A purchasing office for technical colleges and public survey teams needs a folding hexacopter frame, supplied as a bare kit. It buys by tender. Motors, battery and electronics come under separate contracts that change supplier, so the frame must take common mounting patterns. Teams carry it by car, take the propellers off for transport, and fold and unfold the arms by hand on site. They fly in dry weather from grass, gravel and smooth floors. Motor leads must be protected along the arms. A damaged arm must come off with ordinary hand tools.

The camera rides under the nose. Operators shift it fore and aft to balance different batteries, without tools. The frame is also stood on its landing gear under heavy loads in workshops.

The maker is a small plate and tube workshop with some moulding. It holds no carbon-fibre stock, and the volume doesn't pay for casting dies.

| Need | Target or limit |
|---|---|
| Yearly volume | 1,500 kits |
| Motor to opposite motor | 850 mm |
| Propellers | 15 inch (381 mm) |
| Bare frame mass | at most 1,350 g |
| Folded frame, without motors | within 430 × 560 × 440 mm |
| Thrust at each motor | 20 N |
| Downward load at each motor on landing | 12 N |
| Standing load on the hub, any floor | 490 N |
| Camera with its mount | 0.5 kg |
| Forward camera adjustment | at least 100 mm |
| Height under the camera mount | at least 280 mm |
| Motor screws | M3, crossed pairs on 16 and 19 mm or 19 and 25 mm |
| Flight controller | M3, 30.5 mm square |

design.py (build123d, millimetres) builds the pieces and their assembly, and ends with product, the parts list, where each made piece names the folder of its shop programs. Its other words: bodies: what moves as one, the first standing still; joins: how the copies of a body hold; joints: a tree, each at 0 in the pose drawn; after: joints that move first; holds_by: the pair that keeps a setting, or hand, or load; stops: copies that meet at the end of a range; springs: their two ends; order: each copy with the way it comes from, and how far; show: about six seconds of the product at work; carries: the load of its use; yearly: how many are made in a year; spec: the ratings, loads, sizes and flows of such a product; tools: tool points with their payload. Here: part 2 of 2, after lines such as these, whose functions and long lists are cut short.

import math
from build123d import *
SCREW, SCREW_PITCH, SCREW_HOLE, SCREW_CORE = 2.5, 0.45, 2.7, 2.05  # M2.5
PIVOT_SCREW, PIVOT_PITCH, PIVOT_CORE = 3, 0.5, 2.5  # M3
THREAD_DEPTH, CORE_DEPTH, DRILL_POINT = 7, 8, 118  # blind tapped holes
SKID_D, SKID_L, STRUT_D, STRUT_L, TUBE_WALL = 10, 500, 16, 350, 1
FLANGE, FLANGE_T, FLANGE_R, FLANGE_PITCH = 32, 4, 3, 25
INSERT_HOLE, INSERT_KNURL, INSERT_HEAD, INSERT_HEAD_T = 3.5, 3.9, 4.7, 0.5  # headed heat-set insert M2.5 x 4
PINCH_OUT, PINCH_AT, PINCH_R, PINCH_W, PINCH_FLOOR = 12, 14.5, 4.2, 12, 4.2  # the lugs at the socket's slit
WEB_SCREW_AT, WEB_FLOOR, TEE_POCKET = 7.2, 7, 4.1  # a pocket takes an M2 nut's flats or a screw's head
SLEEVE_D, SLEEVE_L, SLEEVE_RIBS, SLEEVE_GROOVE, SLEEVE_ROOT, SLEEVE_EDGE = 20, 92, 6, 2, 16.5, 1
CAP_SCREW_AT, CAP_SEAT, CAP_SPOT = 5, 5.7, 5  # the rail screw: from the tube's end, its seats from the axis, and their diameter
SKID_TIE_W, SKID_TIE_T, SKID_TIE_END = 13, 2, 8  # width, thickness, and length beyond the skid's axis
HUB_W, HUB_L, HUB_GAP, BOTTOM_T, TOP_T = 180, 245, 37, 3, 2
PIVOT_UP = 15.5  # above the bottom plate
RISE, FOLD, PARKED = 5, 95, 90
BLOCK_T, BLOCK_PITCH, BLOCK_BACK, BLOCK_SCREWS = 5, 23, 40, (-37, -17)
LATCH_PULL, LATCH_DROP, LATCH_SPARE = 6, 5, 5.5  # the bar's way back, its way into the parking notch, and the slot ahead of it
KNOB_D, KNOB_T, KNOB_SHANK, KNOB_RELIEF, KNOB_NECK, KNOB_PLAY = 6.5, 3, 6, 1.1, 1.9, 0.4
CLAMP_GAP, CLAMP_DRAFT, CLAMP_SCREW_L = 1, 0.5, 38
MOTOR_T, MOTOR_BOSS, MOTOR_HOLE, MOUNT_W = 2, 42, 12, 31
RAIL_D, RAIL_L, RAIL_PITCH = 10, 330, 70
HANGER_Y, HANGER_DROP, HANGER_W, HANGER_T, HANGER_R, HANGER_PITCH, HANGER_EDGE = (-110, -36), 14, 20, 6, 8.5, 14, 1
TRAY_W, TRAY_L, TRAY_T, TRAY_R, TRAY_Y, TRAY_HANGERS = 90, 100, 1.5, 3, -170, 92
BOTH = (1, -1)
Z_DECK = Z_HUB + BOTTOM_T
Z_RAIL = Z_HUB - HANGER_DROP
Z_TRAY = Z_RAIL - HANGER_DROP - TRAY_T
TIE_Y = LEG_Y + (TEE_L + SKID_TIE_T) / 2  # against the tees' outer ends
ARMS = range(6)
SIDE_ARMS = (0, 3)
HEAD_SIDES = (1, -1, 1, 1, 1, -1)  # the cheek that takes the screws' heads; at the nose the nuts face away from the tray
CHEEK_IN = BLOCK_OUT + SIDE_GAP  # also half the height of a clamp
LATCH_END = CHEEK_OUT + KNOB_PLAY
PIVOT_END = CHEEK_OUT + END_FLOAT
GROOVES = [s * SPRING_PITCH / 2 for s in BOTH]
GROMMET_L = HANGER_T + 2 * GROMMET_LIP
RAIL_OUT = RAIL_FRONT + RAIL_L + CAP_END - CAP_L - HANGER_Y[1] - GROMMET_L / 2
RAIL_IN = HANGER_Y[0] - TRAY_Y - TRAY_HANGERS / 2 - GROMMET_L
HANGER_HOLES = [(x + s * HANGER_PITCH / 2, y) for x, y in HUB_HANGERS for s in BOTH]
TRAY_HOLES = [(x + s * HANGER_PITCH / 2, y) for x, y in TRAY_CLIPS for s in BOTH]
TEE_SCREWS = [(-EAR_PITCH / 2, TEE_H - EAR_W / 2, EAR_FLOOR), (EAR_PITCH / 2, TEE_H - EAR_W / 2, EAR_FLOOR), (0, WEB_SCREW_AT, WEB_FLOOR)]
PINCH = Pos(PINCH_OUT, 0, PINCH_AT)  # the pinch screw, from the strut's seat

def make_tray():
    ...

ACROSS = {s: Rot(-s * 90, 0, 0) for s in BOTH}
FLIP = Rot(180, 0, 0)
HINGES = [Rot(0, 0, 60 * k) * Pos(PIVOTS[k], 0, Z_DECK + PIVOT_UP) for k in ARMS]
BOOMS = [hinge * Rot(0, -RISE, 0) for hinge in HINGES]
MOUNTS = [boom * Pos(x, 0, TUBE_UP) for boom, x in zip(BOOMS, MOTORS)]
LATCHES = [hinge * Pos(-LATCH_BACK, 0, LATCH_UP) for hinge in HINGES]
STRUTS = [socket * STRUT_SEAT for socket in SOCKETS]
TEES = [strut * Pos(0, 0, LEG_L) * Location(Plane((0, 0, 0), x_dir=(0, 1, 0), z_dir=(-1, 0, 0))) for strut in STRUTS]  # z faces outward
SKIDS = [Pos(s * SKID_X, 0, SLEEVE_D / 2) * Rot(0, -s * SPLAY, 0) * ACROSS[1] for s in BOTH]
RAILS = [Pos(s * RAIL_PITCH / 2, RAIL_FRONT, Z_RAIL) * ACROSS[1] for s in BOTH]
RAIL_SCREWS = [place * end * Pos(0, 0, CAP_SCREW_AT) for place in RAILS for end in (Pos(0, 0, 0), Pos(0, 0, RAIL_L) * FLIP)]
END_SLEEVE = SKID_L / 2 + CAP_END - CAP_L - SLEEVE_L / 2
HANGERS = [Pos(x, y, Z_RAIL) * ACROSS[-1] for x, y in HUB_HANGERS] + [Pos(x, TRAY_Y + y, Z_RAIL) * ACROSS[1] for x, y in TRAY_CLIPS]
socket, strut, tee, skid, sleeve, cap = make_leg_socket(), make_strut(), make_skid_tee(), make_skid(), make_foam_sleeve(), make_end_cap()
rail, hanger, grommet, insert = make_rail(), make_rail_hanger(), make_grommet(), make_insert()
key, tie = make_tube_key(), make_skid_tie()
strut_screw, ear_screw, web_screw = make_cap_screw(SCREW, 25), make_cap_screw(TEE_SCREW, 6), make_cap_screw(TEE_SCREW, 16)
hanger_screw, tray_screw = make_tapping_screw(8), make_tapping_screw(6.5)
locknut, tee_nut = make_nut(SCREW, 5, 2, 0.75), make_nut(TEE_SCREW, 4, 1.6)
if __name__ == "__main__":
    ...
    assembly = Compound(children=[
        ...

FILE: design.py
        *[place * PINCH * ACROSS[1] * Pos(0, 0, PINCH_FLOOR) * Rot(0, 0, 30) * locknut for place in STRUTS],  # Pinch nut
        *[place * tee for place in TEES],  # Skid tee
        *[place * Pos(x, y, -floor) * FLIP * ear_screw for place in TEES for x, y, floor in TEE_SCREWS[:2]],  # Ear screw
        *[place * Pos(0, WEB_SCREW_AT, -WEB_FLOOR) * FLIP * web_screw for place in TEES],  # Web screw
        *[place * Pos(x, y, floor) * Rot(0, 0, 30 if x else 0) * tee_nut for place in TEES for x, y, floor in TEE_SCREWS],  # Tee nut
        *[place * Pos(0, 0, -SKID_L / 2) * skid for place in SKIDS],  # Skid
        *[Pos(0, s * TIE_Y, SLEEVE_D / 2) * ACROSS[1] * tie for s in BOTH],  # Skid tie
        *[place * Pos(0, 0, z) * sleeve for place in SKIDS for z in (-END_SLEEVE, 0, END_SLEEVE)],  # Foam sleeve
        *[place * Rot(side, 0, 0) * Pos(0, 0, -SKID_L / 2) * cap for place in SKIDS for side in (0, 180)],  # End cap
        *[place * end * cap for place in RAILS for end in (Pos(0, 0, 0), Pos(0, 0, RAIL_L) * FLIP)],  # End cap
        *[place * rail for place in RAILS],  # Rail
        *[place * Rot(0, 90, 0) * Pos(0, 0, CAP_SEAT) * web_screw for place in RAIL_SCREWS],  # Rail screw
        *[place * Rot(0, -90, 0) * Pos(0, 0, CAP_SEAT) * tee_nut for place in RAIL_SCREWS],  # Rail nut
        *[place * hanger for place in HANGERS],  # Rail hanger
        *[place * grommet for place in HANGERS],  # Grommet
        *[place * Pos(0, 0, s * (TIE_Y + (SKID_TIE_T + GROMMET_L) / 2)) * grommet for place in SKIDS for s in BOTH],  # Grommet
        *[Pos(x, y, Z_DECK) * hanger_screw for x, y in HANGER_HOLES],  # Hanger screw
        Pos(0, TRAY_Y, Z_TRAY) * make_tray(),  # Tray-1
        *[Pos(x, TRAY_Y + y, Z_TRAY) * FLIP * tray_screw for x, y in TRAY_HOLES],  # Tray screw
    ])


def at(place, x=0, y=0, z=0):
    """A point of a place, in the product's frame."""
    return [round(v, 4) for v in (place * Pos(x, y, z)).position]


def way(place, x=0, y=0, z=0):
    """A direction of a place, in the product's frame."""
    return [round(v, 6) for v in (place * Pos(x, y, z)).position - place.position]


def some(name, k=0, count=1):
    """The copies of a piece that belong to the k-th of several like units."""
    return [f"{name}-{k * count + n + 1}" for n in range(count)]


def put(copies, side=None, travel=None):
    return {"put": copies} | ({"from": side, "travel": travel} if side else {})


def arm_tube(k):
    return f"Side tube-{SIDE_ARMS.index(k) + 1}" if k in SIDE_ARMS else f"Corner tube-{k - k // 4}"


def arm_copies(k):
    counts = {"Cheek": 2, "Stop post": 1, "Tube clamp": 4, "Tube key": 2, "Clamp screw": 8, "Clamp nut": 8, "Motor plate": 1, "Lower plate": 1}
    return [arm_tube(k)] + [copy for name, count in counts.items() for copy in some(name, k, count)]


def hinge_steps(k):
    """The two blocks are pressed onto the pivot shaft, with the latch bar between them."""
    left, blocks = way(HINGES[k], y=1), some("Hinge block", k, 2)
    return [put(blocks[1:]), put(some("Pivot shaft", k), left, 15), put(some("Latch bar", k), left, 15), put(blocks[:1], left, 15)]


def boom_steps(k):
    """Two clamps slide onto each end of the tube, and the end one is set flush with it and keyed."""
    inward, outward, clamps = way(BOOMS[k], x=-1), way(BOOMS[k], x=1), some("Tube clamp", k, 4)
    keys = some("Tube key", k, 2)
    return [put([arm_tube(k)]), put(clamps[:2], inward, 40), put(clamps[2:], outward, 70),
            put(keys[:1], way(BOOMS[k], y=-1), 10), put(keys[1:], way(BOOMS[k], z=1), 10)]


def arm_steps(k):
    """An arm is stacked on its right cheek. The springs are hooked on once both tails hold the bar. The tube's keys level the motor plate."""
    left, right, up, down = way(BOOMS[k], y=1), way(BOOMS[k], y=-1), way(BOOMS[k], z=1), way(BOOMS[k], z=-1)
    cheeks, pivot_screws, knobs = (some(name, k, 2) for name in ("Cheek", "Pivot screw", "Latch knob"))
    screws, nuts = (some(name, k, 8) for name in ("Clamp screw", "Clamp nut"))
    return [
        put(cheeks[1:]), put(some("Stop post", k), left, 10), put([f"@hinge {k + 1}"], left, 40), put([f"@boom {k + 1}"], left, 40), put(cheeks[:1], left, 15),
        put(screws[:4], way(BOOMS[k], y=HEAD_SIDES[k]), 45), put(nuts[:4], way(BOOMS[k], y=-HEAD_SIDES[k]), 12),
        put([pivot_screws[0], knobs[0]], left, 12), put([pivot_screws[1], knobs[1]], right, 12),
        put(some("Latch spring", k, 2), way(HINGES[k], z=-1), 30),
        put(some("Motor plate", k), up, 15), put(screws[4:], up, 45), put(some("Lower plate", k), down, 15), put(nuts[4:], down, 12),
    ]


def end_steps(side):
    """The end sleeves and caps close a skid once the ties are on."""
    sleeves, caps = some("Foam sleeve", side, 3), some("End cap", side, 2)
    return [put(sleeves[:1], FORE, 120), put(sleeves[2:], AFT, 120), put(caps[:1], FORE, 20), put(caps[1:], AFT, 20)]


def gear_steps(side):
    """One skid with its middle sleeve and tees. Each strut bottoms in its tee, with its cross hole along the skid."""
    sleeves, legs = some("Foam sleeve", side, 3), (2 * side, 2 * side + 1)
    steps = [put(some("Skid", side)), put(sleeves[1:2], AFT, 320), put(some("Skid tee", legs[0]), AFT, 220), put(some("Skid tee", legs[1]), FORE, 220)]
    for leg in legs:
        steps += [put(some("Strut", leg), way(TEES[leg], y=1), 25), put(some("Tee nut", leg, 3), way(TEES[leg], z=1), 15),
                  put(some("Ear screw", leg, 2) + some("Web screw", leg), way(TEES[leg], z=-1), 25)]
    return steps


def made(material, finish, **more):
    return {"material": material, "finish": finish, **more}


def tapped(d, pitch, mouths):
    """Blind threads, from each mouth (point, direction)."""
    return [{"male": False, "d": d, "pitch": pitch, "from": list(p), "to": list(Vector(p) + Vector(inward) * THREAD_DEPTH)} for p, inward in mouths]


def both_ends(end):
    return [((0, 0, s * end), (0, 0, -s)) for s in BOTH]


UP, DOWN, FORE, AFT = [0, 0, 1], [0, 0, -1], [0, -1, 0], [0, 1, 0]
PLATE_LAYUP, TUBE_LAYUP = "T300 carbon/epoxy, 0/45/90/-45 between 3K twill faces", "T300 carbon/epoxy, roll-wrapped 0/90/0 under 3K twill"
CARBON = made("phenolic laminate", "#2b2c30 plastic")
NYLON = made("PA6-GF30", "#1b1b1e plastic")
ANODISED = made("aluminium 6061-T6", "#1f2024 anodised aluminium")
MADE = {
    "Bottom plate": CARBON, "Top plate": CARBON, "Motor plate": CARBON, "Lower plate": CARBON, "Tray": CARBON, "Skid tie": CARBON,
    "Side tube": CARBON | {"material": TUBE_LAYUP}, "Corner tube": CARBON | {"material": TUBE_LAYUP},  # bought cut and drilled
    "Strut": CARBON, "Skid": CARBON, "Rail": CARBON,
    "Hinge block": ANODISED | {"threads": tapped(SCREW, SCREW_PITCH, [((x, y, 0), (0, s, 0)) for s, y in zip(BOTH, (-PIVOT_UP, HUB_GAP - PIVOT_UP)) for x in BLOCK_SCREWS])},
    "Cheek": ANODISED,
    "Pivot shaft": made("brass C360", "brass", threads=tapped(PIVOT_SCREW, PIVOT_PITCH, both_ends(PIVOT_END))),
    "Latch bar": made("brass C360", "brass", threads=tapped(SCREW, SCREW_PITCH, both_ends(LATCH_END))),
    "Stop post": made("aluminium 6061-T6", "aluminium"),
    "Tube key": made("brass C360", "brass"),
    "Latch knob": made("aluminium 6061-T6", "aluminium", threads=[{"male": True, "d": SCREW, "pitch": SCREW_PITCH, "from": [0, 0, -KNOB_RELIEF], "to": [0, 0, -KNOB_SHANK]}]),
    "Latch spring": made("stainless steel 304", "stainless steel"),
    "Tube clamp": NYLON, "Leg socket": NYLON, "Skid tee": NYLON, "Rail hanger": NYLON,
    "Foam sleeve": made("foam", "#2a2a2c foam"), "End cap": made("rubber EPDM", "black rubber"),
}
# Machine screws are of class 10.9. Those without a locknut get medium thread locker, which is not drawn
BLACK_STEEL = {
    "Top screw": "ISO7380 M2.5x6", "Bottom screw": "ISO7380 M2.5x8", "Socket screw": "ISO7380 M2.5x8", "Strut screw": "ISO4762 M2.5x25",
    "Pivot screw": "ISO7380 M3x6", "Clamp nut": "ISO10511 M2.5", "Strut nut": "ISO10511 M2.5", "Pinch screw": "ISO4762 M2.5x12", "Pinch nut": "ISO10511 M2.5",
    "Ear screw": "ISO4762 M2x6", "Web screw": "ISO4762 M2x16", "Tee nut": "ISO4032 M2",
    "Rail screw": "ISO4762 M2x16", "Rail nut": "ISO4032 M2",
}
BRIGHT_STEEL = {"Hanger screw": "TAPPING 2.2x8", "Tray screw": "TAPPING 2.2x6.5"}
FOLDS, PULLS = [f"fold {k + 1}" for k in ARMS], [f"latch {k + 1}" for k in ARMS]

product = {
    "name": "Folding hexacopter frame, 850 mm",
    "yearly": 1500,  # an estimate
    "pieces": {name: {"folder": name.lower().replace(" ", "_"), **piece} for name, piece in MADE.items()}
    | {name: {"bought": part, "finish": "blackened steel"} for name, part in BLACK_STEEL.items()}
    | {name: {"bought": part, "finish": "zinc steel"} for name, part in BRIGHT_STEEL.items()}
    | {
        "Clamp screw": {"bought": f"button head socket screw M2.5 x {CLAMP_SCREW_L}", "material": "steel", "finish": "blackened steel", "grams": 1.3,
                        "threads": [{"male": True, "d": SCREW, "pitch": SCREW_PITCH, "from": [0, 0, 0], "to": [0, 0, -CLAMP_SCREW_L]}]},
        "Insert": {"bought": f"headed heat-set insert M2.5 x 4, knurl {INSERT_KNURL} for a {INSERT_HOLE} hole", "material": "brass", "finish": "brass", "grams": 0.2,
                   "threads": [{"male": False, "d": SCREW, "pitch": SCREW_PITCH, "from": [0, 0, 0], "to": [0, 0, -FLANGE_T - INSERT_HEAD_T]}]},
        "Grommet": {"bought": "rubber grommet 10 x 13 x 6, 35 Shore A", "material": "rubber EPDM", "finish": "black rubber", "grams": 0.8},
    },
    "bodies": {"hub": ["Bottom plate-1"]}
    | {f"arm {k + 1}": arm_copies(k) for k in ARMS}
    | {f"bar {k + 1}": some("Latch bar", k) + some("Latch knob", k, 2) for k in ARMS}
    | {"carrier": ["Tray-1"] + some("Rail", 0, 2) + some("End cap", 1, 4) + some("Rail hanger", 1, 4) + some("Grommet", 1, 4) + some("Tray screw", 0, 8)
       + some("Rail screw", 0, 4) + some("Rail nut", 0, 4)},

    "joins": [[clamp, arm_tube(k), "clamp"] for k in ARMS for clamp in some("Tube clamp", k, 4)]
    + [[*some("Skid tee", leg), held, "clamp"] for leg in range(4) for held in some("Strut", leg) + some("Skid", leg // 2)]
    + [[insert, *some("Leg socket", leg), "press"] for leg in range(4) for insert in some("Insert", leg, 4)]  # knurled and melted in
    + [[*some("Leg socket", leg), *some("Strut", leg), "clamp"] for leg in range(4)]
    + [[*some("Pivot shaft", k), block, "press"] for k in ARMS for block in some("Hinge block", k, 2)]
    + [[*some("Stop post", k), some("Cheek", k, 2)[1], "press"] for k in ARMS]
    + [[key, clamp, "press"] for k in ARMS for key, clamp in zip(some("Tube key", k, 2), some("Tube clamp", k, 4)[::2])]
    + [[tie, skid, "press"] for tie in some("Skid tie", 0, 2) for skid in some("Skid", 0, 2)]
    + [[ring, *some("Skid", s), "press"] for s in range(2) for ring in some("Grommet", s + 4, 2)]
    + [[soft, *some("Skid", s), "press"] for s in range(2) for soft in some("Foam sleeve", s, 3) + some("End cap", s, 2)]
    + [[soft, *some("Rail", s), "press"] for s in range(2) for soft in some("End cap", s + 2, 2) + some("Grommet", s + 2, 2)]
    + [[*some("Grommet", n), *some("Rail hanger", n), "snap"] for n in range(8)],
    # With its arm up, a bar shuts at 0 against the cheeks' shoulders; with its arm parked, it runs on into their notches.
    # The tray's own grommets can slip along the rails too. A screw through each end cap and rail keeps the rails from drawing out
    "joints": [{"name": PULLS[k], "type": "slide", "on": "hub", "moves": f"bar {k + 1}", "at": at(LATCHES[k]), "axis": way(HINGES[k], x=-1), "range": [-LATCH_DROP, LATCH_PULL],
                "after": {FOLDS[k]: PARKED}} for k in ARMS]
    + [{"name": FOLDS[k], "type": "hinge", "on": "hub", "moves": f"arm {k + 1}", "at": at(HINGES[k]), "axis": way(HINGES[k], y=1), "range": [0, FOLD],
        "after": {PULLS[k]: LATCH_PULL}, "holds_by": some("Latch bar", k) + some("Cheek", k, 2)[:1]} for k in ARMS]
    + [{"name": "tray", "type": "slide", "on": "hub", "moves": "carrier", "at": [RAIL_PITCH / 2, HANGER_Y[0], Z_RAIL], "axis": FORE, "range": [-RAIL_IN, RAIL_OUT], "holds_by": ["Grommet-1", "Rail-1"]}],
    "stops": [stop for k in ARMS for stop in (
        {"joint": FOLDS[k], "at": 0, "between": some("Stop post", k) + some("Hinge block", k, 2)[:1]},
        {"joint": FOLDS[k], "at": FOLD, "between": some("Tube clamp", k, 4)[:1] + some("Hinge block", k, 2)[:1]},
        {"joint": PULLS[k], "at": -LATCH_DROP, "between": some("Latch bar", k) + some("Cheek", k, 2)[:1]},
        {"joint": PULLS[k], "at": LATCH_PULL, "between": some("Latch bar", k) + some("Hinge block", k, 2)[:1]})]
    + [{"joint": "tray", "at": -RAIL_IN, "between": ["Grommet-5", "Grommet-1"]}, {"joint": "tray", "at": RAIL_OUT, "between": ["End cap-6", "Grommet-2"]}],
    "springs": [{"copy": copy, "from": ["hub", at(HINGES[k], y=y)], "to": [f"bar {k + 1}", at(LATCHES[k], y=y)]} for k in ARMS for y, copy in zip(GROOVES, some("Latch spring", k, 2))],
    # The kit is sold without motors, battery, boards or cables: it has no supply rails and no drives.
    # The buyer's motor leads run through each tube, under the pivot shaft and between the hinge blocks.
    "tools": [{"on": "Tray-1", "at": [0, TRAY_Y, Z_TRAY], "payload_kg": 0.5}],  # an action camera on its gimbal, an estimate
    "order": [{"group": f"socket {leg + 1}", "steps": [put(some("Leg socket", leg)), put(some("Insert", leg, 4), DOWN, 30),
                                                        put(some("Pinch nut", leg), way(STRUTS[leg], y=1), 15)]} for leg in range(4)]
    + [{"group": f"hanger {n + 1}", "steps": [put(some("Rail hanger", n)), put(some("Grommet", n), FORE, 15)]} for n in range(8)]
    + [{"group": f"hinge {k + 1}", "steps": hinge_steps(k)} for k in ARMS]
    + [{"group": f"boom {k + 1}", "steps": boom_steps(k)} for k in ARMS]
    + [{"group": f"arm {k + 1}", "steps": arm_steps(k)} for k in ARMS]
    + [{"group": f"gear {side + 1}", "steps": gear_steps(side)} for side in range(2)]
    + [{"group": "tray", "steps": [put(["Tray-1"]), put([f"@hanger {n}" for n in range(5, 9)], UP, 20), put(some("Tray screw", 0, 8), DOWN, 15)]}]
    + [put(["Bottom plate-1"]), put([f"@socket {leg + 1}" for leg in range(4)], DOWN, 20), put(some("Socket screw", 0, 16), UP, 15),
       put([f"@hanger {n}" for n in range(1, 5)], DOWN, 20), put(some("Hanger screw", 0, 8), UP, 15)]
    + [step for k in ARMS for step in (put([f"@arm {k + 1}"], UP, 40), put(some("Bottom screw", k, 4), DOWN, 15))]
    + [put(["Top plate-1"], UP, 40), put(some("Top screw", 0, 24), UP, 15)]
    + [step for side in range(2) for step in (
        put([f"@gear {side + 1}"], way(STRUTS[2 * side], z=1), 30),
        put(some("Strut screw", side, 2), way(STRUTS[2 * side], y=-1), 30), put(some("Strut nut", side, 2), way(STRUTS[2 * side], y=1), 10),
        put(some("Pinch screw", side, 2), way(STRUTS[2 * side], y=-1), 20))]
    + [put(some("Skid tie"), AFT, 180), put(some("Skid tie", 1), FORE, 180), put(["Grommet-9", "Grommet-11"], AFT, 175), put(["Grommet-10", "Grommet-12"], FORE, 175)]
    + [step for side in range(2) for step in end_steps(side)]
    + [put(some("Rail", 0, 2), FORE, 250), put(["@tray"], FORE, 130), put(["End cap-5", "End cap-7"], FORE, 20), put(["End cap-6", "End cap-8"], AFT, 20),
       put(some("Rail screw", 0, 4), way(RAILS[0], x=1), 20), put(some("Rail nut", 0, 4), way(RAILS[0], x=-1), 8)],
    "show": [
        {"move": dict.fromkeys(PULLS, LATCH_PULL), "seconds": 0.3}, {"move": dict.fromkeys(FOLDS, PARKED), "seconds": 1.5}, {"move": dict.fromkeys(PULLS, -LATCH_DROP), "seconds": 0.4},
        {"move": dict.fromkeys(PULLS, LATCH_PULL), "seconds": 0.4}, {"move": dict.fromkeys(FOLDS, 0), "seconds": 1.5}, {"move": dict.fromkeys(PULLS, 0), "seconds": 0.3},
        {"move": {"tray": 100}, "seconds": 0.8}, {"move": {"tray": 0}, "seconds": 0.8},
    ],
    "carries": [{"on": ["Bottom plate-1"], "newtons": 490}, {"on": ["Tray-1"], "newtons": 5}],
    # Estimated loads: full thrust on a side arm and on a corner arm, and a motor's weight in a 5 g landing, which the latch takes.
    "spec": {"grams": 1283, "size": [920, 807, 424],
             "loads": [{"on": f"Motor plate-{k + 1}", "newtons": newtons, "way": way(BOOMS[k], z=s), "at": at(MOUNTS[k], z=CHEEK_IN + MOTOR_T)}
                       for k, newtons, s in ((0, 20, 1), (1, 20, 1), (0, 12, -1))]},
}
